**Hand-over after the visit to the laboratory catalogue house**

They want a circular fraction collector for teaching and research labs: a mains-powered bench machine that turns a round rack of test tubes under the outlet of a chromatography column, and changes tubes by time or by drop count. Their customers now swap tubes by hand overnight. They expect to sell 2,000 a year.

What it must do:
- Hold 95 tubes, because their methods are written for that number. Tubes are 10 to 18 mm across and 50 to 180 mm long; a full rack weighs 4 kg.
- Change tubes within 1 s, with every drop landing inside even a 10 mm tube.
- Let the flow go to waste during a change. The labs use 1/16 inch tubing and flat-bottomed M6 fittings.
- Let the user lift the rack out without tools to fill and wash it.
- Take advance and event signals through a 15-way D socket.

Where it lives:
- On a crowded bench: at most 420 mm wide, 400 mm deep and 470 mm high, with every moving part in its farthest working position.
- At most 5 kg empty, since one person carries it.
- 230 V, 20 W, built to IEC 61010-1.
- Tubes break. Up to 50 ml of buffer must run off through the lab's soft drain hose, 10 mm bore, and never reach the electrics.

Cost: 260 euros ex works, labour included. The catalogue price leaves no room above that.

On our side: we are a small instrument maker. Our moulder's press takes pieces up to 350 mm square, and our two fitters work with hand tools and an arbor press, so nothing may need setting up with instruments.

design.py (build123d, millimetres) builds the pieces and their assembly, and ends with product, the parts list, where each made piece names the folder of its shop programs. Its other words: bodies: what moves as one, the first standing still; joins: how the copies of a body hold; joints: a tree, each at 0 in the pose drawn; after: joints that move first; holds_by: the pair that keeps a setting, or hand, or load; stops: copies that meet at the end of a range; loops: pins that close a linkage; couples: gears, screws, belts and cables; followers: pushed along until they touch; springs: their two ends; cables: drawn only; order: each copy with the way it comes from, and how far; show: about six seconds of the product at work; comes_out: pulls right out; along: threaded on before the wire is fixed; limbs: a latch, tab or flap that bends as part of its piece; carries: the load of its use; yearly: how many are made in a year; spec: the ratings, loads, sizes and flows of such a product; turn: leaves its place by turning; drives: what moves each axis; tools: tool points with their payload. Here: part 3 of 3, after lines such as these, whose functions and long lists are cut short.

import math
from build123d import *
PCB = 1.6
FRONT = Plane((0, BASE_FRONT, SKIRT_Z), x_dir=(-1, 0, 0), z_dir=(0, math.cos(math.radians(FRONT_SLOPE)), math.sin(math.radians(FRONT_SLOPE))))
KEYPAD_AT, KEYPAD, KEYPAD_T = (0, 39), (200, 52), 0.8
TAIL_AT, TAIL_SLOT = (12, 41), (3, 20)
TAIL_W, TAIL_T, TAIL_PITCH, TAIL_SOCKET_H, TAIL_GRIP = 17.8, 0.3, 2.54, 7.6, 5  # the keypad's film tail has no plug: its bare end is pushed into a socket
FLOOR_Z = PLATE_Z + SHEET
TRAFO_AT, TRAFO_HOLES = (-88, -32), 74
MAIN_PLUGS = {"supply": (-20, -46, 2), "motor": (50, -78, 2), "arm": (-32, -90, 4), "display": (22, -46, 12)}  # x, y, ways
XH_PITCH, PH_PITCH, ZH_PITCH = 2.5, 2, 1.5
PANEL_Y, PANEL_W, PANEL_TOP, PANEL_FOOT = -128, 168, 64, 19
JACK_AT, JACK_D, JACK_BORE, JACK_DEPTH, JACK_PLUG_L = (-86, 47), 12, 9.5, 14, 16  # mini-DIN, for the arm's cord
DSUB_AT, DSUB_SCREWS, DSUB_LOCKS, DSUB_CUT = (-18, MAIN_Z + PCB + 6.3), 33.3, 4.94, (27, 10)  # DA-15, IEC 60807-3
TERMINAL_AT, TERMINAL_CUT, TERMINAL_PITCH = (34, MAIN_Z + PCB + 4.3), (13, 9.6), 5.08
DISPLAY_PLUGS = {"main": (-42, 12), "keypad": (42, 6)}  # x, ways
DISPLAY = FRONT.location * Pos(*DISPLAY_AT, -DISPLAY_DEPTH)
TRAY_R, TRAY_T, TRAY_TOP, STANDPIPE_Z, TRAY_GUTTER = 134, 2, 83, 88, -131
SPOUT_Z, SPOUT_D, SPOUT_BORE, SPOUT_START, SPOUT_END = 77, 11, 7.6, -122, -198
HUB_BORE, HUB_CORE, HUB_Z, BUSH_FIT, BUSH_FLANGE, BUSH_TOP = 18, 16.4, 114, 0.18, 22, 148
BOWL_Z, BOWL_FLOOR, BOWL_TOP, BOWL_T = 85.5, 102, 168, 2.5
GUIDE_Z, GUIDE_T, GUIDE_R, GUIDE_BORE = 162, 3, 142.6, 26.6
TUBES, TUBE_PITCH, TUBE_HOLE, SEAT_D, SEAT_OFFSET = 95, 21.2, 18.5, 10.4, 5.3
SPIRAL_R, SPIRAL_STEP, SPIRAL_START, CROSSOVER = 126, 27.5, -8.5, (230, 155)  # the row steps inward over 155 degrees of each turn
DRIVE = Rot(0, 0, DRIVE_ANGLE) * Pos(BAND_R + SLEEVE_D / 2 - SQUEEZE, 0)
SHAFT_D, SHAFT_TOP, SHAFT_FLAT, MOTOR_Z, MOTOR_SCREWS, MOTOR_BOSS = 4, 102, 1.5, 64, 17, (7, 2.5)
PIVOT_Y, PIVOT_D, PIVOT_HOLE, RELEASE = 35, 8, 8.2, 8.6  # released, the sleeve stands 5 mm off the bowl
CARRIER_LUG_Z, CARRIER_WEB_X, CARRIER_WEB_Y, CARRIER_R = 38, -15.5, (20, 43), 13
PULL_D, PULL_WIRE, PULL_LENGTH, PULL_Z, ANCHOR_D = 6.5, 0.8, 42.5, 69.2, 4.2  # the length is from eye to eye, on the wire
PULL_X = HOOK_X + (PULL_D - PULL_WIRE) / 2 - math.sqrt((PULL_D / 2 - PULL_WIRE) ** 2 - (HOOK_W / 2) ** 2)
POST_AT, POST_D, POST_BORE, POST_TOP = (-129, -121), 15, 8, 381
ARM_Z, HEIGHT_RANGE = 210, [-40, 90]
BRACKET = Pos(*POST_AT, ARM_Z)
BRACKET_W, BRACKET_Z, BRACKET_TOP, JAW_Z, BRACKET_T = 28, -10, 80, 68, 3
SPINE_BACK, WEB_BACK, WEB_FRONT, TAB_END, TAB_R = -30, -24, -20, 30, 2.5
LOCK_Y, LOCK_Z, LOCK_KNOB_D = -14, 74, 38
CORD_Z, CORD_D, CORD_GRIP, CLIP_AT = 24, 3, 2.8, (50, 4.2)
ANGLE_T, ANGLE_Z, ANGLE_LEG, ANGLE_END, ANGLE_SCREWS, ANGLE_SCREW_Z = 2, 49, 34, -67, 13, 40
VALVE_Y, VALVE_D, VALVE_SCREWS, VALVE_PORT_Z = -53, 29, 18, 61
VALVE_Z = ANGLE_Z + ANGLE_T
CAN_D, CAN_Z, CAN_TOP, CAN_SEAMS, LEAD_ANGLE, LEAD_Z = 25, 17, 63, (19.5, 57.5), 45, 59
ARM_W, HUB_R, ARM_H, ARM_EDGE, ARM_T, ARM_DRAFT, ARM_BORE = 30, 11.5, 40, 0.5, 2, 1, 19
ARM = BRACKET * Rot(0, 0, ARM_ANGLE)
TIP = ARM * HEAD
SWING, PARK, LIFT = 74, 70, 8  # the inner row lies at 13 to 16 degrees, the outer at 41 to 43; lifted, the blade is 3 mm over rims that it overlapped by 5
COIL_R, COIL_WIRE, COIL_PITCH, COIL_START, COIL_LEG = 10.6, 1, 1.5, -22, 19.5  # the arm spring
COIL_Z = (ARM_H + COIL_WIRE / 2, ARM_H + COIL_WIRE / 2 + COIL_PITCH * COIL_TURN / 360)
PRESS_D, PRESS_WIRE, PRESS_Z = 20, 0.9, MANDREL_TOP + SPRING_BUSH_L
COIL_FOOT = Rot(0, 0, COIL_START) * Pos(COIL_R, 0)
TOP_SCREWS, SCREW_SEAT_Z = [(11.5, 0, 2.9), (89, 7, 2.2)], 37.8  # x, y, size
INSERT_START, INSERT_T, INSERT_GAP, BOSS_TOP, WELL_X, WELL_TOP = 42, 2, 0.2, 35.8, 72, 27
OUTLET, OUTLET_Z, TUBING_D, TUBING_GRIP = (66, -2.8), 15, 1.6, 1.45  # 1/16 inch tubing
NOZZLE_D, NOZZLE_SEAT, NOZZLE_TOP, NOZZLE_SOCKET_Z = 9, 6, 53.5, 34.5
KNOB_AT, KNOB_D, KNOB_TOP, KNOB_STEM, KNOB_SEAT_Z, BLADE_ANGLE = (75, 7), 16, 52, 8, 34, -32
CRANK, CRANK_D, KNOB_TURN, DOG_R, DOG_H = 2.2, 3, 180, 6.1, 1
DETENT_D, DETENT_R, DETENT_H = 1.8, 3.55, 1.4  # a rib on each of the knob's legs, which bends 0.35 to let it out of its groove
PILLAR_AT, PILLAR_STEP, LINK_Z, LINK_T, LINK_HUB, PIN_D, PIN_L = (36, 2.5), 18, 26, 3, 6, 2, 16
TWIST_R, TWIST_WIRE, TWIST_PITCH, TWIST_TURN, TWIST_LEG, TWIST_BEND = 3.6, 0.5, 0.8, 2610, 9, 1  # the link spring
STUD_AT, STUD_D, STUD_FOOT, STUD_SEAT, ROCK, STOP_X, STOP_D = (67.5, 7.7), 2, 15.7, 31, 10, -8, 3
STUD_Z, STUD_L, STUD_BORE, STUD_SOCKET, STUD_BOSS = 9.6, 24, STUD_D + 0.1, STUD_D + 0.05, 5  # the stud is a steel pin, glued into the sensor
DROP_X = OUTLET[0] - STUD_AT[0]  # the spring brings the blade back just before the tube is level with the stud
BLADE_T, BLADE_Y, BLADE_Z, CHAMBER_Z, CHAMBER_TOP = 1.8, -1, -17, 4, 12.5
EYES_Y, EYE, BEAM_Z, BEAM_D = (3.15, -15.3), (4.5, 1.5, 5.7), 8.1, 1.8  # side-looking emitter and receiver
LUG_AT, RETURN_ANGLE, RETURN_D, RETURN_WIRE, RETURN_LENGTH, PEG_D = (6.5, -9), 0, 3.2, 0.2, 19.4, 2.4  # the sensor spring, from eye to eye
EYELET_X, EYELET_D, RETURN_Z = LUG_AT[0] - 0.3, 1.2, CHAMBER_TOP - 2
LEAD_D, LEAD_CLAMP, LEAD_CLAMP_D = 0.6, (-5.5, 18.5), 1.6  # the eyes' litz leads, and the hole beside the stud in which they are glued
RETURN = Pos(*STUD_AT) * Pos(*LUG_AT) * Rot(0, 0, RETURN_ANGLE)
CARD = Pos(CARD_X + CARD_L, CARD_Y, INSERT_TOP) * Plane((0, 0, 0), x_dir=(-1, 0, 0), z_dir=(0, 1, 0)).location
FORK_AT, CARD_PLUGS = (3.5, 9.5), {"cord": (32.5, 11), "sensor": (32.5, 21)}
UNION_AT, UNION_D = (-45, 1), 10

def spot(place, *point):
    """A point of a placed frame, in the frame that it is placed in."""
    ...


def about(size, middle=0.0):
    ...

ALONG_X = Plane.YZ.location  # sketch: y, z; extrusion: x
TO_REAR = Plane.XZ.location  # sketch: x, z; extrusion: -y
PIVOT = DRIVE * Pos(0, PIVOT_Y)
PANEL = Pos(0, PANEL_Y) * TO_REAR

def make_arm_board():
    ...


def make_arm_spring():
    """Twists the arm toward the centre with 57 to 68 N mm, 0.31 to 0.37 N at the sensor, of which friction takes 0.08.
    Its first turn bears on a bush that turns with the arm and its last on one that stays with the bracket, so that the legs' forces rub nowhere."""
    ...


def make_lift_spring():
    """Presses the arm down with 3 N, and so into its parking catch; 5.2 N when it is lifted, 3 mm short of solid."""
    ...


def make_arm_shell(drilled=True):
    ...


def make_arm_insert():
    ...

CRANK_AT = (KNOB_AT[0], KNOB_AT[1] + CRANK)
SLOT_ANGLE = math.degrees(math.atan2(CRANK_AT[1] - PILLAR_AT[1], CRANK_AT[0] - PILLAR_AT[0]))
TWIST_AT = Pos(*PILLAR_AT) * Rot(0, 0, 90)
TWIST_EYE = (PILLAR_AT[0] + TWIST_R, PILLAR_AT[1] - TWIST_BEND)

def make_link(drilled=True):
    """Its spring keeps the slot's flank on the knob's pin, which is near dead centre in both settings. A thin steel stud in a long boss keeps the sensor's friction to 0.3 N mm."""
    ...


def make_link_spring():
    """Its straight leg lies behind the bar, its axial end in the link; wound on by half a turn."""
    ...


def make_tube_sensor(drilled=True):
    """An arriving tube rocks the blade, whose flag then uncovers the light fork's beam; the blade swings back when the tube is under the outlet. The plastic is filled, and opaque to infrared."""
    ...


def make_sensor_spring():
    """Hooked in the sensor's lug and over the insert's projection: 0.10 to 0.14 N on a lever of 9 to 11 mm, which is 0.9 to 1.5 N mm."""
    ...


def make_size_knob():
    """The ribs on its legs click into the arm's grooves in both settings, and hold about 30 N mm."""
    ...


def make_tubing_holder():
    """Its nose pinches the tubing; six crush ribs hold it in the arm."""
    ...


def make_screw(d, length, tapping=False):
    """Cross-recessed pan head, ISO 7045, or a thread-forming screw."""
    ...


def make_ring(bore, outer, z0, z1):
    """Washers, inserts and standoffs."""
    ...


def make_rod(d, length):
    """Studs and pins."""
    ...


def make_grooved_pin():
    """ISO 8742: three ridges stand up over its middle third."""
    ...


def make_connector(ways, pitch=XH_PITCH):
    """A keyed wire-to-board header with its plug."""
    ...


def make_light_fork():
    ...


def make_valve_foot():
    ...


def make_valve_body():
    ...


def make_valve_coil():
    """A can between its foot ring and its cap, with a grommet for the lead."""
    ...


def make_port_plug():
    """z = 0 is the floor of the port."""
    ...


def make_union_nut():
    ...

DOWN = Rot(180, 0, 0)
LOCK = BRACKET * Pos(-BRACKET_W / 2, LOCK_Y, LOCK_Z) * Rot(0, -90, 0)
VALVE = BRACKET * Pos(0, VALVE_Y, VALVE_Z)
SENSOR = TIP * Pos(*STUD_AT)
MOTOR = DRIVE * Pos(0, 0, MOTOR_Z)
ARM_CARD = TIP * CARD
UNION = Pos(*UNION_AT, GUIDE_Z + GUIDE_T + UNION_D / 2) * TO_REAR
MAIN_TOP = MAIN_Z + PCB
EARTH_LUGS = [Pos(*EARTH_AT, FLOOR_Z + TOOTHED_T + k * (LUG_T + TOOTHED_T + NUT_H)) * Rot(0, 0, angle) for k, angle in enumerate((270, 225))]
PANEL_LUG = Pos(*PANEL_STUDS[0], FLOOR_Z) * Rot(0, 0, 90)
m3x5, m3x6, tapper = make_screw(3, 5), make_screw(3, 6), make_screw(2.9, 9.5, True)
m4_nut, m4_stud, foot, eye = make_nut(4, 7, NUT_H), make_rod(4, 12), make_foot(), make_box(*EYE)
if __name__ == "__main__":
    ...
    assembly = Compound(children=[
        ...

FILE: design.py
        *[BRACKET * TO_REAR * Pos(x, ANGLE_SCREW_Z, ANGLE_T - SPINE_BACK) * tapper for x in about(ANGLE_SCREWS)],  # Angle screw
        VALVE * make_valve_foot(),  # Valve foot-1
        VALVE * make_valve_body(),  # Valve body-1
        VALVE * make_valve_coil(),  # Valve coil-1
        *[VALVE * Pos(x, 0, -ANGLE_T) * DOWN * m3x5 for x in about(VALVE_SCREWS)],  # Valve screw
        VALVE * Pos(7, 0, VALVE_PORT_Z - VALVE_Z) * Rot(0, 90, 0) * make_port_plug(),  # Port plug-1
        BRACKET * Rot(0, 0, COIL_START) * make_arm_spring(),  # Arm spring-1
        BRACKET * Pos(0, 0, PRESS_Z) * make_lift_spring(),  # Lift spring-1
        ARM * make_arm_shell(),  # Arm shell-1
        ARM * make_arm_insert(),  # Arm insert-1
        TIP * Pos(*TOP_SCREWS[0][:2], SCREW_SEAT_Z) * tapper,  # Insert screw-1
        ARM * Pos(WELL_X, 0, WELL_TOP - 2) * DOWN * tapper,  # Insert screw-2
        TIP * Pos(*TOP_SCREWS[1][:2], SCREW_SEAT_Z) * make_screw(2.2, 9.5, True),  # Small screw-1
        TIP * make_link(),  # Link-1
        TIP * Pos(*PILLAR_AT, LINK_Z + (LINK_HUB - PIN_L) / 2) * make_grooved_pin(),  # Link pin-1
        TIP * TWIST_AT * make_link_spring(),  # Link spring-1
        SENSOR * make_tube_sensor(),  # Tube sensor-1
        SENSOR * Pos(0, 0, STUD_Z) * make_rod(STUD_D, STUD_L),  # Sensor pin-1
        SENSOR * Pos(0, 0, STUD_SEAT + 0.05) * make_ring(STUD_D - 0.08, 6.5, 0, 0.25),  # Locking washer-1
        SENSOR * Pos(DROP_X, EYES_Y[0], CHAMBER_TOP - EYE[2]) * eye,  # Drop emitter-1
        SENSOR * Pos(DROP_X, EYES_Y[1], CHAMBER_TOP - EYE[2]) * eye,  # Drop receiver-1
        TIP * RETURN * Pos(0, 0, RETURN_Z) * ALONG_X * make_sensor_spring(),  # Sensor spring-1
        ARM_CARD * make_arm_board(),  # Arm board-1
        ARM_CARD * Pos(*FORK_AT, PCB) * make_light_fork(),  # Light fork-1
        ARM_CARD * Pos(*CARD_PLUGS["cord"], PCB) * make_connector(4, PH_PITCH),  # Cord connector-1
        ARM_CARD * Pos(*CARD_PLUGS["sensor"], PCB) * make_connector(4, ZH_PITCH),  # Sensor connector-1
        TIP * Pos(*KNOB_AT) * make_size_knob(),  # Size knob-1
        TIP * Pos(*OUTLET) * make_tubing_holder(),  # Tubing holder-1
        UNION * make_ring(TUBING_D, UNION_D, -9, 9),  # Union-1
        *[UNION * way * Pos(0, 0, 9) * make_union_nut() for way in (Pos(), DOWN)],  # Union nut
    ])


def made(name, material, finish, **more):
    return {name: {"folder": name.lower().replace(" ", "_"), "material": material, "finish": finish, **more}}


def unit(name, bought, material, finish, grams, **more):
    return {name: {"bought": bought, "material": material, "finish": finish, "grams": grams, **more}}


def thread(d, pitch, start, end, male=False):
    return {"male": male, "d": d, "pitch": pitch, "from": list(start), "to": list(end)}


def copies(name, *numbers):
    return [f"{name}-{n}" for n in numbers]


def put(names, way, travel=30):
    return {"put": [names] if isinstance(names, str) else names, "from": list(way), "travel": travel}


def along(place, *way):
    return tuple(Vector(spot(place, *way)) - place.position)


def via(body, *points, place=Location()):
    return [[body, list(spot(place, *p))] for p in points]


def coiled_cord():
    """The coiled part of the arm's cable hangs from the bracket; its upper turns are drawn out by its weight."""
    axis = Edge.make_spline([(-90, -152.5, 58), (-104, -153, 92), (-118, -152, 150), (-127, -153, 195), (-129, -153, 226)])
    points, turns = [], 30
    for k in range(6 * turns + 1):
        t = k / 6 / turns
        s, a = 0.68 * t + 0.32 * t ** 4, k * math.pi / 3
        across = Vector(0, 1, 0).cross(axis % s).normalized()
        side = (axis % s).cross(across)
        points.append(["frame" if t < 0.8 else "bracket", list(axis @ s + (across * math.cos(a) + side * math.sin(a)) * 5.8), list(side * math.cos(a) - across * math.sin(a) + (axis % s) * 0.15)])
    return points


SPLICE = (-43, -141, 1.6)
TIE = Pos(*POST_AT, 143) * Rot(0, 0, -60)  # holds the valve's lead to the post


def valve_lead(side):
    """One core of the twisted pair that loops from the valve to the tie, hangs there in a hank and falls to its splice; the bight between both bodies is left free."""
    hank = [(-112, -121, 116), (-102, -113, 90), (-94, -121, 81), (-100, -129, 92), (-110, -128, 118), (-117, -132, 134), (-120, -135, 122), (-114, -131, 102), (-110, -137, 86)]
    axis = Edge.make_spline([spot(VALVE * Rot(0, 0, LEAD_ANGLE), CAN_D / 2 + 1, 0, LEAD_Z), (-119, -156, 322), (-138, -143, 323), (-167, -139, 330), (-186, -152, 315), (-180, -178, 280), (-167, -183, 253),
                             (-147, -169, 215), (-134, -149, 178), spot(TIE, 9.6, 0), *hank, (-113, -151, 77), (-115, -153, 57), (-101, -147, 26), (-72, -142, 7), SPLICE])
    points, steps, across = [], 104, Vector(0, 1, 0)
    for k in range(steps + 1):
        s = 1 - k / steps
        way = axis % s
        across = (across - way * across.dot(way)).normalized()
        core = across.rotate(Axis((0, 0, 0), way), 90 * k) * 0.7 * side
        height = (axis @ s).Z
        if not 196 < height < 237:
            points.append(["frame" if height < ARM_Z else "bracket", list(axis @ s + core)])
    return points[::-1]


def sensor_way(k):
    """Where a lead leaves way k of the sensor's plug, in the head's frame."""
    x, y = CARD_PLUGS["sensor"]
    return spot(CARD, x + (k - 2.5) * ZH_PITCH, y, PCB + 2.8 * ZH_PITCH + 2.4)


def receiver_lead(side):
    """From the board through a hanging loop to the clamp beside the stud, and from there on the sensor itself to the receiver."""
    apart, x, z = side * 0.32, LEAD_CLAMP[0] - 0.32, LEAD_CLAMP[1]
    loop = [sensor_way(3.5 - side / 2), (23.6 + side, 5, 23.5), (31, 10.8, 22.5 + apart), (39, 11, 18 + 2 * apart), (43 + apart, 11, 9 + apart), (49 - apart, 11, 9 + apart), (53, 11.6, 16 + 2 * apart), (58, 12.2, z + apart)]
    return via("arm", *loop, place=TIP) + via("sensor", (x, 2.4, z + apart), (x, 0, z + apart), (x, -2.6, z + apart), (x, -7, 16.5 + apart), (x + 0.5, -13, 16 + apart),
                                              (DROP_X + side - 0.6, EYES_Y[1], 15 - apart), (DROP_X + side, EYES_Y[1], CHAMBER_TOP), place=SENSOR)


def emitter_lead(side):
    """The same from the sensor's other side, to the emitter."""
    apart, x, z = side * 0.32, LEAD_CLAMP[0] + 0.32, LEAD_CLAMP[1]
    loop = [sensor_way(1.5 - side / 2), (28.5 + side, 0.5, 21.5), (31, -3.6, 20.5 + apart), (39, -4.2, 18.5 + 2 * apart), (42.5 + apart, -3, 10 + apart), (47 - apart, -0.5, 10 + apart), (49 - apart, 1, 19), (54, 1.5, 22 + apart), (60, 2.4, 20 + apart)]
    return via("arm", *loop, place=TIP) + via("sensor", (x, -2.4, z + apart), (x, 0, z + apart), (x, 2.4, z + apart), (x + 1.8, 4.2, 17.5 + apart),
                                              (DROP_X + side, 3.9, 15), (DROP_X + side, EYES_Y[0], CHAMBER_TOP), place=SENSOR)


UP, BELOW, BEHIND, AHEAD = (0, 0, 1), (0, 0, -1), (0, -1, 0), (0, 1, 0)
OUTWARD = tuple(FRONT.z_dir)
MOTOR_NAME = "DC gear motor 25 mm, 12 V DC 3 W, 18.8:1, 250 rpm at 0.04 N m, stall 1.3 A, D shaft 4 x 38"
VALVE_NAME = "three-way solenoid valve 12 V 2.5 W, PTFE body, M6 ports"
KNOB_NAME = "lobed knob 38 mm with stud M6 x 28"
KEYPAD_NAME = "membrane keypad 4 x 2 with red display window, self-adhesive, 6-way film tail 2.54 pitch"
UNION_NAME = "union for 1/16 inch tubing, with two nuts"
LEAVES = copies("Tube leaf", *range(1, TUBES + 1))
KNOB_LEGS = {"front leg": 1, "rear leg": -1}
PLUG_Z = MAIN_TOP + 9.4
INLET_Y, SWITCH_Y, TRAFO_Y, TRAFO_Z = PANEL_Y + 28, PANEL_Y + 17, TRAFO_AT[1] - 27, FLOOR_Z + 37.4

product = {
    "name": "Carousel fraction collector",
    "yearly": 2000,
    "pieces": {
        **made("Base shell", "ABS V0", "#5b5b5e plastic"),
        **made("Bottom plate", "galvanised steel DX51D", "zinc steel"),
        **made("Rear panel", "aluminium 5052-H32", "#e4e2dc paint"),
        **made("Display stand", "galvanised steel DX51D", "zinc steel"),
        **made("Main board", "FR4", "green plastic"),
        **made("Display board", "FR4", "green plastic"),
        **made("Arm board", "FR4", "green plastic"),
        **made("Drip tray", "PP", "#202022 plastic"),
        **made("Spindle", "stainless steel 303", "stainless steel"),
        **made("Post", "aluminium 6061-T6", "aluminium"),
        **made("Post skirt", "rubber NBR", "black rubber"),
        **made("Pivot sleeve", "brass C360", "brass"),
        **made("Carrier", "galvanised steel DX51D", "zinc steel"),
        **made("Carrier spring", "stainless steel 304", "stainless steel"),
        **made("Drive bearing", "phosphor bronze", "bronze"),
        **made("Drive core", "aluminium 6061-T6", "#1c1c20 anodised"),
        **made("Drive sleeve", "rubber NBR", "black rubber"),
        **made("Bowl", "PP", "#eeeeea plastic"),
        **made("Bowl bush", "acetal (POM)", "white plastic"),
        **made("Tube support", "PP", "#77757a plastic"),
        **made("Tube holder", "acetal (POM)", "#463c3c plastic"),
        **made("Tube leaf", "stainless spring steel 301", "stainless steel", flexible=True),
        **made("Tube guide", "PP", "#5c5151 plastic"),
        **made("Bracket", "PA6-GF30", "#19191c plastic"),
        **made("Pivot tube", "stainless steel 304", "stainless steel"),
        **made("Valve angle", "stainless steel 304", "stainless steel"),
        **made("Arm spring", "stainless spring steel 301", "stainless steel"),
        **made("Lift spring", "stainless steel 304", "stainless steel"),
        **made("Arm shell", "ABS", "#1e222b plastic"),
        **made("Arm insert", "ABS", "#1e222b plastic"),
        **made("Link", "acetal (POM)", "white plastic"),
        **made("Link spring", "stainless spring steel 301", "stainless steel"),
        **made("Tube sensor", "PC", "#c4c2bc plastic"),
        **made("Sensor spring", "stainless steel 304", "stainless steel"),
        **made("Size knob", "acetal (POM)", "#d0352b plastic"),
        **made("Tubing holder", "PP", "#19191c plastic"),
        **{name: {"bought": size, "finish": "stainless steel"} for name, size in {
            "Angle screw": "TAPPING 2.9x9.5", "Valve screw": "ISO7045 M3x5", "Insert screw": "TAPPING 2.9x9.5", "Small screw": "TAPPING 2.2x9.5"}.items()},
        **{name: {"bought": size} for name, size in {
            "Plate insert": "INSERT M5x7", "Plate screw": "ISO7380 M5x8", "Foot": "FOOT 20x4", "Standoff": "STANDOFF M3x8", "Stud M4": "STUD M4x12", "Nut M4": "ISO4032 M4",
            "Stud M3": "STUD M3x8", "Nut M3": "ISO4032 M3", "Board screw": "ISO7045 M3x6", "Clinch nut": "CLINCH M3", "Stand screw": "ISO7045 M3x6",
            "Spindle screw": "ISO7380 M6x12", "Tray clip": "DIN6799 12", "Post screw": "ISO7380 M6x12", "Pivot insert": "INSERT M4x6", "Pivot screw": "ISO7045 M4x35",
            "Motor screw": "ISO7045 M3x8", "Set screw": "ISO4026 M3x3", "Lock insert": "INSERT M6x8"}.items()},
        **unit("Transformer", "safety transformer EI 60, 230 V to 15 V, 20 VA, with thermal fuse and sleeved tabs", "steel", "dark grey paint", 520),
        **unit("Earth lug", "crimp ring terminal M4", "brass", "tin", 1),
        **unit("Panel lug", "crimp ring terminal M3", "brass", "tin", 0.8),
        **unit("Panel washer", "toothed lock washer DIN 6797 M3", "steel", "zinc steel", 0.05),
        **unit("Post insert", "key-locking thread insert, M10 outside, M6 inside, 12 long", "steel", "zinc steel", 4.5, threads=[thread(10, 1.5, (0, 0, 0), (0, 0, 12), True), thread(6, 1, (0, 0, 0), (0, 0, 12))]),
        **unit("Toothed washer", "toothed lock washer DIN 6797 M4", "steel", "zinc steel", 0.2),
        **unit("Mains inlet", "snap-in mains inlet IEC C14, 250 V, with fuse drawer and fuse T 160 mA", "PA6", "black plastic", 22),
        **unit("Mains switch", "snap-in rocker switch 250 V 6 A, 19 x 13", "PA6", "black plastic", 5),
        **unit("Cord socket", "snap-in panel socket mini-DIN, 4-way, with lead", "PA6", "black plastic", 3),
        **unit("Cord plug", "mini-DIN plug, 4-way, moulded on the coiled cord", "PVC", "black plastic", 4),
        **unit("Remote socket", "D-sub socket DA-15, right angle", "steel", "#3a3a3c plastic", 11, threads=[thread(2.84, 0.635, (x, 0, 0), (x, 0, -6)) for x in about(DSUB_SCREWS)]),
        **unit("Jack screw", "D-sub jack screw 4-40", "brass", "nickel", 1, threads=[thread(2.84, 0.635, (0, 0, 0), (0, 0, -6), True)]),
        **unit("Valve header", "terminal header 5.08, 2-way, right angle", "PA6", "#3d9a5c plastic", 1),
        **unit("Valve plug", "terminal plug 5.08, 2-way", "PA6", "#3d9a5c plastic", 3),
        **unit("Supply connector", "JST XH header and plug, 2-way, 3 A", "PA6", "white plastic", 0.6),
        **unit("Motor connector", "JST XH header and plug, 2-way, 3 A", "PA6", "white plastic", 0.6),
        **unit("Arm connector", "JST XH header and plug, 4-way", "PA6", "white plastic", 1),
        **unit("Ribbon connector", "JST XH header and plug, 12-way", "PA6", "white plastic", 2.5),
        **unit("Keypad connector", "FFC socket for a bare membrane tail, Trio-Mate, 6-way, 2.54 pitch, upright", "PA6", "black plastic", 1),
        **unit("Cord connector", "JST PH header and plug, 4-way", "PA6", "white plastic", 0.6),
        **unit("Sensor connector", "JST ZH header and plug, 4-way", "PA6", "white plastic", 0.3),
        **unit("LED display", "LED display CC56-12SRWA, four red digits, 5 V 0.2 W", "PC", "dark grey plastic", 8),
        **unit("Keypad", KEYPAD_NAME, "PET", "#2e2e31 plastic", 10),
        **unit("Keypad window", KEYPAD_NAME, "PET", "#5a1014 plastic", 1),
        **unit("Hub washer", "thrust washer PTFE 17 x 24 x 0.5", "PTFE", "white plastic", 0.1),
        **unit("Hub bush", "plain bush, self-lubricating polymer, 17 x 19 x 15", "acetal", "#2a2a2e plastic", 1.2),
        **unit("Spring bush", "flanged plain bush PTFE 17 x 19 x 9, flange 25 x 1", "PTFE", "#8f8f92 plastic", 1.5),
        **unit("Thrust washer", "thrust washer PTFE 12 x 18 x 1", "PTFE", "white plastic", 0.3),
        **unit("Gearmotor", MOTOR_NAME, "steel", "zinc steel", 92, threads=[thread(3, 0.5, (0, y, 0), (0, y, -5)) for y in about(MOTOR_SCREWS)]),
        **unit("Gearmotor shaft", MOTOR_NAME, "steel", "steel", 4),
        **unit("Lock knob", KNOB_NAME, "PA6", "#262b35 plastic", 13),
        **unit("Lock stud", KNOB_NAME, "steel", "zinc steel", 7, threads=[thread(6, 1, (0, 0, 0), (0, 0, -BRACKET_W), True)]),
        **unit("Valve foot", VALVE_NAME, "aluminium", "black paint", 7, threads=[thread(3, 0.5, (x, 0, 0), (x, 0, 4)) for x in about(VALVE_SCREWS)]),
        **unit("Valve body", VALVE_NAME, "PTFE", "#dfe3e8 plastic", 17, threads=[thread(6, 1, (VALVE_D / 2, 0, VALVE_PORT_Z - VALVE_Z), (7, 0, VALVE_PORT_Z - VALVE_Z))]),
        **unit("Valve coil", VALVE_NAME, "steel", "steel", 105),
        **unit("Port plug", "finger-tight blanking plug M6, flat bottom", "acetal", "#2a2a2e plastic", 2, threads=[thread(6, 1, (0, 0, 10), (0, 0, 0), True)]),
        **unit("Link pin", "centre-grooved pin ISO 8742 2 x 16", "stainless steel", "stainless steel", 0.4),
        **unit("Sensor pin", "ground dowel pin DIN 7, 2 h8 x 24", "stainless steel", "stainless steel", 0.6),
        **unit("Locking washer", "push-on locking washer for a 2 mm pin", "spring steel", "steel", 0.06),
        **unit("Drop emitter", "infrared LED, side-looking, 1.2 V 20 mA", "PC", "clear", 0.1),
        **unit("Drop receiver", "phototransistor, side-looking, 5 V", "PC", "black plastic", 0.1),
        **unit("Light fork", "slotted optical switch TCST1103, 5 V", "PC", "black plastic", 0.8),
        **unit("Union", UNION_NAME, "PP", "#26262a plastic", 1.5),
        **unit("Union nut", UNION_NAME, "PP", "white plastic", 0.3),
    },

    "bodies": {
        "frame": ["Base shell-1"],
        "bowl": ["Bowl-1", "Bowl bush-1", "Tube support-1", "Tube holder-1", *LEAVES, "Tube guide-1"],
        "carrier": ["Carrier-1", "Gearmotor-1", "Drive bearing-1", *copies("Motor screw", 1, 2)],
        "sleeve": ["Gearmotor shaft-1", "Drive core-1", "Set screw-1", "Drive sleeve-1"],
        "bracket": ["Bracket-1", "Pivot tube-1", "Hub washer-1", "Lock insert-1", "Valve angle-1", *copies("Angle screw", 1, 2), "Valve foot-1", "Valve body-1", "Valve coil-1", *copies("Valve screw", 1, 2), "Port plug-1", "Lift spring-1"],
        "lock knob": ["Lock knob-1", "Lock stud-1"],
        # The spring bush rises with the arm but doesn't turn with it
        "arm": ["Arm shell-1", *copies("Hub bush", 1, 2), "Arm spring-1", "Spring bush-1", "Arm insert-1", *copies("Insert screw", 1, 2), "Small screw-1", "Link spring-1", "Sensor spring-1", "Arm board-1", "Light fork-1", "Cord connector-1", "Sensor connector-1", "Tubing holder-1"],
        "link": ["Link-1", "Link pin-1"],
        "sensor": ["Tube sensor-1", "Sensor pin-1", "Locking washer-1", "Drop emitter-1", "Drop receiver-1"],
        "size knob": ["Size knob-1"],
    },
    "joins": [
        # The brass inserts, here and in the bracket, are melted in, and the plugs of valve and cord are held by their contact springs
        *[[c, "Base shell-1", "press"] for c in copies("Plate insert", 1, 2, 3, 4) + ["Pivot insert-1"]],
        *[[c, "Bottom plate-1", "glue"] for c in copies("Foot", 1, 2, 3, 4, 5, 6)],
        *[[c, "Bottom plate-1", "press"] for c in copies("Standoff", 1, 2, 3, 4) + copies("Stud M4", 1, 2, 3)],
        *[[c, "Display stand-1", "press"] for c in copies("Standoff", 5, 6, 7, 8) + copies("Clinch nut", 1, 2)],
        *[[c, "Rear panel-1", "press"] for c in copies("Stud M3", 1, 2)],
        *[[c, "Rear panel-1", "snap"] for c in ("Mains inlet-1", "Mains switch-1", "Cord socket-1")],
        *[[c, "Main board-1", "solder"] for c in ("Remote socket-1", "Valve header-1", "Supply connector-1", "Motor connector-1", "Arm connector-1", "Ribbon connector-1")],
        *[[c, "Display board-1", "solder"] for c in ("LED display-1", "Ribbon connector-2", "Keypad connector-1")],
        *[[c, "Arm board-1", "solder"] for c in ("Light fork-1", "Cord connector-1", "Sensor connector-1")],
        *[[c, "Bowl-1", "rests"] for c in ("Tube support-1", "Tube holder-1", "Tube guide-1")],
        *[[c, "Tube holder-1", "snap"] for c in LEAVES],
        *[[c, "Arm shell-1", "press"] for c in copies("Hub bush", 1, 2)],
        *[[c, "Tube sensor-1", "glue"] for c in ("Drop emitter-1", "Drop receiver-1", "Sensor pin-1")],
        ["Valve plug-1", "Valve header-1", "press"], ["Keypad-1", "Base shell-1", "glue"], ["Drive sleeve-1", "Drive core-1", "press"], ["Bowl bush-1", "Bowl-1", "press"],
        ["Lock insert-1", "Bracket-1", "press"], ["Link pin-1", "Link-1", "press"], ["Locking washer-1", "Sensor pin-1", "press"], ["Tubing holder-1", "Arm shell-1", "press"],
        ["Size knob-1", "Arm shell-1", "snap"], ["Cord plug-1", "Cord socket-1", "press"], ["Pivot tube-1", "Bracket-1", "press"],
        ["Post skirt-1", "Post-1", "press"],
    ],
    "joints": [
        # The bowl rests on its thrust washer by its weight, and also lifts off once the arm is parked and the tubing laid aside
        {"name": "bowl", "type": "hinge", "on": "frame", "moves": "bowl", "at": [0, 0, HUB_Z + 15], "axis": BELOW},
        {"name": "release", "type": "hinge", "on": "frame", "moves": "carrier", "at": spot(PIVOT, 0, 0, (MOTOR_Z + CARRIER_LUG_Z) / 2), "axis": UP, "range": [0, RELEASE]},
        {"name": "sleeve", "type": "hinge", "on": "carrier", "moves": "sleeve", "at": spot(MOTOR), "axis": UP},
        {"name": "height", "type": "slide", "on": "frame", "moves": "bracket", "at": spot(BRACKET, 0, 0, LOCK_Z), "axis": UP, "range": HEIGHT_RANGE, "after": {"lock": 180, "arm.turn": PARK},
         "comes_out": True, "holds_by": ["Bracket-1", "Post-1"]},
        {"name": "lock", "type": "screw", "on": "bracket", "moves": "lock knob", "at": spot(LOCK), "axis": [-1, 0, 0], "pitch": 1, "range": [0, 8.2 * 360], "comes_out": True},
        # The hand lifts the arm at its hub to swing it over the tubes. The parking tooth holds it against the spring until it is lifted again, and gives way to a knock of about 2.5 N at the tip. In work the tubes lead the arm.
        {"name": "arm", "type": "turn-slide", "on": "bracket", "moves": "arm", "at": spot(BRACKET, 0, 0, ARM_H / 2), "axis": UP, "range": {"turn": [0, SWING], "slide": [0, LIFT]}, "after": {"arm.slide": LIFT}},
        {"name": "size", "type": "hinge", "on": "arm", "moves": "size knob", "at": spot(TIP, *KNOB_AT, ARM_H - 2), "axis": UP, "range": [0, KNOB_TURN], "holds_by": ["front leg", "Arm shell-1"]},
        {"name": "link", "type": "hinge", "on": "arm", "moves": "link", "at": spot(TIP, *PILLAR_AT, LINK_Z), "axis": UP, "range": [-6.6, 0.2]},
        {"name": "sensor", "type": "hinge", "on": "link", "moves": "sensor", "at": spot(SENSOR, 0, 0, LINK_Z + 2), "axis": UP, "range": [-ROCK, 0]},
    ],
    "couples": [{"follows": "sleeve", "drive": "bowl", "between": ["Drive sleeve-1", "Bowl-1"], "friction": True}],
    "limbs": [{"name": name, "of": "Size knob-1", "box": [[min(2.4 * s, 4.6 * s), -2.1, KNOB_SEAT_Z - 2.1], [max(2.4 * s, 4.6 * s), 2.1, ARM_H - 0.1]],
               "at": spot(TIP * Pos(*KNOB_AT), DETENT_R * s, 0, ARM_H - 0.1), "axis": along(TIP, 0, s, 0), "range": [0, 5]} for name, s in KNOB_LEGS.items()],
    "followers": [{"joint": name, "between": [name, "Arm shell-1"], "toward": -1} for name in KNOB_LEGS],
    "loops": [{"between": ["link", "size knob"], "type": "slot", "at": spot(TIP, *CRANK_AT, LINK_Z + 1.5), "axis": UP, "along": along(TIP * Rot(0, 0, SLOT_ANGLE), 1, 0, 0)}],
    "stops": [
        {"joint": "release", "at": RELEASE, "between": ["Drive bearing-1", "Base shell-1"]},
        {"joint": "arm.turn", "at": 0, "between": ["Arm shell-1", "Bracket-1"]},
        {"joint": "arm.turn", "at": SWING, "between": ["Arm shell-1", "Bracket-1"]},
        {"joint": "arm.slide", "at": 0, "between": ["Arm shell-1", "Hub washer-1"]},
        {"joint": "arm.slide", "at": LIFT, "between": ["Arm shell-1", "Bracket-1"]},
        {"joint": "size", "at": 0, "between": ["Size knob-1", "Arm shell-1"]},
        {"joint": "size", "at": KNOB_TURN, "between": ["Size knob-1", "Arm shell-1"]},
        {"joint": "sensor", "at": 0, "between": ["Tube sensor-1", "Link-1"]},
        {"joint": "sensor", "at": -ROCK, "between": ["Tube sensor-1", "Link-1"]},
    ],
    "springs": [
        {"copy": "Carrier spring-1", "from": ["carrier", spot(DRIVE, PULL_X, 0, PULL_Z)], "to": ["frame", spot(DRIVE, PULL_X - PULL_LENGTH, 0, PULL_Z)]},
        {"copy": "Arm spring-1", "from": ["arm", spot(BRACKET * COIL_FOOT, 0, COIL_LEG, COIL_Z[0])], "to": ["bracket", spot(BRACKET, COIL_R, -COIL_LEG, COIL_Z[1])]},
        {"copy": "Lift spring-1", "from": ["arm", spot(BRACKET, 0, 0, PRESS_Z)], "to": ["bracket", spot(BRACKET, 0, 0, JAW_Z)]},
        {"copy": "Link spring-1", "from": ["arm", spot(TIP * TWIST_AT, TWIST_R, TWIST_LEG, PILLAR_STEP)], "to": ["link", spot(TIP, *TWIST_EYE, LINK_Z + LINK_T - 0.4)]},
        {"copy": "Sensor spring-1", "from": ["sensor", spot(TIP * RETURN, 0, 0, RETURN_Z)], "to": ["arm", spot(TIP * RETURN, RETURN_LENGTH, 0, RETURN_Z)]},
    ],
    # The sleeve gives 23.75:1, so 250 rpm turn the bowl at 63 degrees a second. Slip at 7.5 N limits the torque to 0.8 N m, which brings a full rack (0.05 kg m2) to speed in 0.07 s.
    # While the fork's beam is uncovered the rim creeps, so that a tube arrives at 50 mm/s at most and stops within 1.5 mm: 0.3 s a tube outside, 0.5 s inside.
    "drives": [{"joint": "bowl", "by": ["Gearmotor-1", "Gearmotor shaft-1"], "rated": 0.4, "peak": 0.8, "speed": 63}],
    "tools": [{"on": "Tube guide-1", "at": spot(Rot(0, 0, SPIRAL_START), SPIRAL_R, 0, GUIDE_Z), "payload_kg": 4}, {"on": "Tubing holder-1", "at": spot(TIP, *OUTLET, OUTLET_Z), "payload_kg": 0}],
    "carries": [{"on": ["Bowl-1"], "newtons": 40}],
    # Rails: 230 V, 0.1 A from the fused inlet through the switch to the transformer; 15 V AC, 1.3 A to J1 of the main board; 14.5 to 26 V behind its bridge; 12 V, 1 A and 5 V, 0.2 A from a step-down regulator each.
    # Motor: H-bridge with brake on 12 V, J2, two leads, limited to 0.8 A. Valve: low-side switch on 12 V, green terminal, twisted pair, 0.2 A; its ports are free for the user's tubing, one of them plugged.
    # Light fork and drop eyes: arm board, coiled cord, socket in the rear panel, J3, two inputs. Display and keypad: film tail through the shell's slot into its socket on the display board, ribbon, J4. Remote advance and event mark: D socket.
    # On the arm board the cord has a PH plug and the drop eyes a smaller ZH plug, so that neither mates with the other's header.
    # The drop eyes' four leads are litz, 19 x 0.05 in silicone. They leave the sensor 6 mm from its stud and hang in 60 mm loops, so that they resist its rock with under 0.1 N mm.
    # Earth: inlet to the stud in the bottom plate, and from there a lead to a stud that is clinched in the rear panel's bare metal. Post and spindle are screwed to the plate.
    # The leads between shell and bottom plate are long enough to lower the plate and pull their plugs. The arm's cord has four cores; the white ring on the post is a cable tie
    "cables": [
        {"d": 2.2, "finish": "brown plastic", "through": via("frame", (-66, INLET_Y, 18.2), (-70, -92, 19), (-80, -92, 23), (-86, -101, 25), (-86, SWITCH_Y, 25))},
        {"d": 2.2, "finish": "brown plastic", "through": via("frame", (-93, SWITCH_Y, 25), (-94, -96, 27), (-101, -75, 40), (TRAFO_AT[0] - 14, TRAFO_Y, TRAFO_Z))},
        {"d": 2.2, "finish": "blue plastic", "through": via("frame", (-52, INLET_Y, 18.2), (-55, -88, 24), (-75, -82, 38), (-91, -72, 42), (TRAFO_AT[0] - 6, TRAFO_Y, TRAFO_Z))},
        {"d": 2.4, "finish": "#9ab52a plastic", "through": via("frame", (-59, INLET_Y, 22.2), (-60, -94, 18), (-62, -93, 10), spot(EARTH_LUGS[0], 14, 0, 1.6))},
        {"d": 2.4, "finish": "#9ab52a plastic", "through": via("frame", spot(EARTH_LUGS[1], 14, 0, 1.6), (-82, -90, 10), spot(PANEL_LUG, 13, 0, 1.6))},
        {"d": 1.6, "finish": "yellow plastic", "through": via("frame", (TRAFO_AT[0] + 6, TRAFO_Y, TRAFO_Z), (-76, -68, 47), (-45, -62, 47), (-24, -48, 36), (-21.25, -46, PLUG_Z))},
        {"d": 1.6, "finish": "yellow plastic", "through": via("frame", (TRAFO_AT[0] + 14, TRAFO_Y, TRAFO_Z), (-68, -66, 43), (-42, -63, 43), (-21, -50, 34), (-18.75, -46, PLUG_Z))},
        {"d": 1.4, "finish": "red plastic", "through": via("frame", (48.75, -78, PLUG_Z), (52, -72, 35), (62, -30, 30), (76, 2, 20), (90, -8, 13), (78, -62, 11)) + via("carrier", (-20, -8, -52), (-9, -8.5, -56), (0, -8.5, -54), place=MOTOR)},
        {"d": 1.4, "finish": "black plastic", "through": via("frame", (51.25, -78, PLUG_Z), (55, -71, 34), (65, -32, 29), (78, -3, 21), (94, -12, 14), (90, -58, 11)) + via("carrier", (-20, 8, -52), (-9, 8.5, -56), (0, 8.5, -54), place=MOTOR)},
        *[{"d": 1.2, "finish": "grey plastic" if k > -5 else "red plastic", "through":
            via("frame", (22 + k * XH_PITCH, -46, PLUG_Z), (23 + k * 2, -39, 36), (36 + k * 1.3, -6, 38), (66 + k * 0.9, 45, 36 + k * 0.9), (92, 88, 35 + k * 1.3))
            + via("frame", (-42, k * 2, -25), (-42, k * XH_PITCH, -9.4), place=DISPLAY)} for k in (n - 5.5 for n in range(MAIN_PLUGS["display"][2]))],
        {"d": TAIL_T, "finish": "grey plastic", "through": via("frame", (*TAIL_AT, -KEYPAD_T), (*TAIL_AT, -25), (*TAIL_AT, -62), (0, 41, -76), place=FRONT.location)
            + via("frame", *[(DISPLAY_PLUGS["keypad"][0], 0, -z) for z in (49, 20, TAIL_SOCKET_H, TAIL_SOCKET_H - TAIL_GRIP)], place=DISPLAY)},
        {"d": CORD_D, "finish": "grey plastic", "through": via("frame", (-32, -90, PLUG_Z), (-34, -91, 42), (-50, -92, 54), (-76, -95, 51), (-86, -106, 47), spot(PANEL, *JACK_AT, -JACK_DEPTH))},
        {"d": CORD_D, "finish": "black rubber", "through":
            via("frame", spot(PANEL, *JACK_AT, JACK_PLUG_L), spot(PANEL, *JACK_AT, JACK_PLUG_L + 4), (-85, -153.5, 51)) + coiled_cord()
            + via("bracket", (-4, -28, CORD_Z), (-14, -27, CORD_Z), (-23, -18, CORD_Z + 2), (-21, 4, 16), (-12, 18, -8), (-4, 14, -45), (8, 9, -62), place=BRACKET)
            + via("arm", (17, -9, -48), (22, -3, -18), (26, 0, 0), (38, 3, 12), (CLIP_AT[0] - 4, CLIP_AT[1], 12), (CLIP_AT[0] + 4, CLIP_AT[1], 12), (WELL_X, 8.2, 12), (100, 8, 13), place=ARM)
            + via("arm", (11.5, 8.5, 13.5), (21, 6.5, 13.5), (25, -1.2, 13.5), place=TIP)},
        *[{"d": LEAD_D, "finish": finish, "through": receiver_lead(s)} for s, finish in ((1, "white silicone"), (-1, "black silicone"))],
        *[{"d": LEAD_D, "finish": finish, "through": emitter_lead(s)} for s, finish in ((1, "red silicone"), (-1, "black silicone"))],
        *[{"d": 1.3, "finish": "black rubber", "through": valve_lead(side)} for side in (-1, 1)],
        {"d": 1.4, "finish": "white plastic", "through": [via("frame", (8.4 + 3.6 * (k % 12 == 0) + 1.5 * (k % 12 in (1, 11)), 0), place=TIE * Rot(0, 0, 30 * k))[0] for k in range(-6, 7)]},
        *[{"d": 1.2, "finish": "#e8722e plastic", "through": via("frame", (SPLICE[0], SPLICE[1] + dy, SPLICE[2]), (-10, -145 + dy, 1), (18, -150 + dy, 1.5), (x - 1, -149, 10), (x, PANEL_Y - 10, TERMINAL_AT[1]))}
          for x, dy in zip(about(TERMINAL_PITCH, TERMINAL_AT[0]), (0.7, -0.7))],
        {"d": TUBING_D, "finish": "#e6e8ea plastic", "through":
            via("arm", (*OUTLET, OUTLET_Z), (*OUTLET, 30), (*OUTLET, NOZZLE_TOP), place=TIP) + via("arm", (2, 3, 278), (-24, 32, 294), (-66, 82, 288))
            + via("frame", (-78, 112, 245), (-64, 96, 192), (-48, 48, 172), spot(UNION, 0, 0, -15))},
    ],
    # Motor screws, pivot screw and set screw go in with thread lock. The sleeve is pulled back while the rack goes on, and each spring is wound, squeezed or drawn out as it goes in
    "order": [
        put("Base shell-1", UP),
        put(copies("Plate insert", 1, 2, 3, 4) + ["Pivot insert-1"], BELOW, 80),
        put(["Keypad-1", "Keypad window-1"], OUTWARD, 10),
        {"group": "drive", "steps": [put("Carrier-1", UP), put(["Gearmotor-1", "Gearmotor shaft-1"], BELOW, 60), put("Drive bearing-1", UP, 50), put(copies("Motor screw", 1, 2), UP, 50),
                                     put("Pivot sleeve-1", BELOW, 40), put("Carrier spring-1", UP)]},
        put("@drive", BELOW, 110), put("Pivot screw-1", BELOW, 80),
        put("Drive core-1", UP), put("Set screw-1", along(DRIVE, 1, 0, 0), 15), put("Drive sleeve-1", UP),
        {"group": "panel", "steps": [put("Rear panel-1", UP), put(copies("Stud M3", 1, 2), BELOW, 15)]},
        {"group": "main", "steps": [put("Main board-1", UP), put(["Remote socket-1", "Valve header-1", "Supply connector-1", "Motor connector-1", "Arm connector-1", "Ribbon connector-1"], UP)]},
        {"group": "readout", "steps": [put("Display board-1", UP), put("LED display-1", OUTWARD), put(["Ribbon connector-2", "Keypad connector-1"], -FRONT.z_dir)]},
        {"group": "display", "steps": [put("Display stand-1", UP), put(copies("Standoff", 5, 6, 7, 8), -FRONT.z_dir, 15), put(copies("Clinch nut", 1, 2), UP, 70),
                                       put("@readout", OUTWARD), put(copies("Board screw", 5, 6, 7, 8), OUTWARD)]},
        {"group": "chassis", "steps": [
            put("Bottom plate-1", UP), put(copies("Standoff", 1, 2, 3, 4) + copies("Stud M4", 1, 2, 3) + copies("Foot", 1, 2, 3, 4, 5, 6), BELOW, 20),
            put("Transformer-1", UP), put(copies("Toothed washer", 1, 2, 3), UP, 60), put("Earth lug-1", UP), put("Toothed washer-4", UP), put(copies("Nut M4", 1, 2, 3), UP, 60),
            put("Earth lug-2", UP), put("Toothed washer-5", UP), put("Nut M4-4", UP, 60),
            put("@panel", BELOW, 70), put("Panel lug-1", UP, 70), put(copies("Panel washer", 1, 2), UP, 70),
            put(copies("Nut M3", 1, 2), UP, 70), put(["Mains inlet-1", "Mains switch-1", "Cord socket-1"], BEHIND, 40),
            {"put": ["@main"], "path": [[0, 14, 0], [0, 0, 70]]}, put(copies("Board screw", 1, 2, 3, 4), UP, 60), put(copies("Jack screw", 1, 2), BEHIND, 15),
            put("@display", UP), put(copies("Stand screw", 1, 2), BELOW, 15)]},
        put("@chassis", BELOW, 80), put(copies("Plate screw", 1, 2, 3, 4), BELOW, 15), put("Valve plug-1", BEHIND),
        put("Drip tray-1", UP), put("Spindle-1", UP, 100), put("Spindle screw-1", BELOW, 20), put("Tray clip-1", (-1, 0, 0), 25), put("Thrust washer-1", UP, 50),
        {"group": "column", "steps": [put("Post-1", UP), put("Post insert-1", BELOW, 20), put("Post skirt-1", BELOW, 90)]}, put("@column", UP, 90), put("Post screw-1", BELOW, 20),
        {"group": "holder", "steps": [put("Tube holder-1", UP), put(LEAVES, UP, 35)]},
        {"group": "rack", "steps": [put("Bowl-1", UP), put("Bowl bush-1", BELOW, 70), put("Tube support-1", UP, 60), put("@holder", UP, 50), put("Tube guide-1", UP)]},
        put("@rack", UP, 80),
        {"group": "feeler", "steps": [put("Tube sensor-1", UP), put(["Drop emitter-1", "Drop receiver-1", "Sensor pin-1"], UP), put("Link-1", UP), put("Locking washer-1", UP), put("Link pin-1", UP)]},
        {"group": "card", "steps": [put("Arm board-1", UP), put(["Light fork-1", "Cord connector-1", "Sensor connector-1"], along(TIP, 0, 1, 0))]},
        {"group": "works", "steps": [put("Arm insert-1", UP), put("Link spring-1", UP), put("@feeler", UP, 60), put("Sensor spring-1", UP), put("@card", along(TIP, 0, -1, 0))]},
        {"group": "delivery arm", "steps": [put("Arm shell-1", UP), put("Hub bush-1", BELOW), put("Hub bush-2", UP), put("Size knob-1", UP), put("@works", BELOW, 45), put(["Insert screw-1", "Small screw-1"], UP), put("Insert screw-2", BELOW, 45),
                                            put("Tubing holder-1", UP, 40), put("Arm spring-1", UP), put("Spring bush-1", UP), put("Lift spring-1", UP)]},
        {"group": "valve", "steps": [put("Valve angle-1", UP), put(["Valve foot-1", "Valve body-1", "Valve coil-1"], UP), put(copies("Valve screw", 1, 2), BELOW), put("Port plug-1", (1, 0, 0))]},
        {"group": "head", "steps": [put("Bracket-1", UP), put("Lock insert-1", (1, 0, 0), 15), put(["Lock knob-1", "Lock stud-1"], (-1, 0, 0), 40), put("@valve", BEHIND), put(copies("Angle screw", 1, 2), BEHIND, 60),
                                    put("Hub washer-1", AHEAD), put("@delivery arm", AHEAD, 60), put("Pivot tube-1", BELOW, 90)]},
        put("@head", UP, 200), put("Cord plug-1", BEHIND), put(["Union-1", *copies("Union nut", 1, 2)], UP, 10),
    ],
    "show": [
        {"move": {"lock": 180}, "seconds": 0.2}, {"move": {"height": 50, "arm.slide": LIFT, "arm.turn": PARK, "release": RELEASE}, "seconds": 0.9},
        {"move": {"size": KNOB_TURN, "arm.turn": 55, "release": 0}, "seconds": 0.4}, {"move": {"height": 0, "arm.turn": 41}, "seconds": 0.6}, {"move": {"lock": 0, "arm.slide": 0}, "seconds": 0.3},
        *[step for k in (1, 2, 3) for step in ({"move": {"bowl": 9.7 * k - 3, "sensor": -ROCK}, "seconds": 0.15}, {"move": {"bowl": 9.7 * k, "sensor": 0}, "seconds": 0.25})],
        {"move": {"bowl": 1080, "arm.turn": 14}, "seconds": 2.6, "steady": True},
    ],
    "spec": {"grams": 3800, "volts": 230, "watts": 20, "mates": [["Valve body-1", "M6"]], "loads": [{"on": "Bowl-1", "newtons": 40, "way": BELOW, "at": [0, 80, BOWL_FLOOR]}],
             "flows": [{"of": "water", "bar": 0, "in": [TRAY_GUTTER - 1, 0, SPOUT_Z], "out": [SPOUT_END + 2, 0, SPOUT_Z], "bore": 6}]},
}
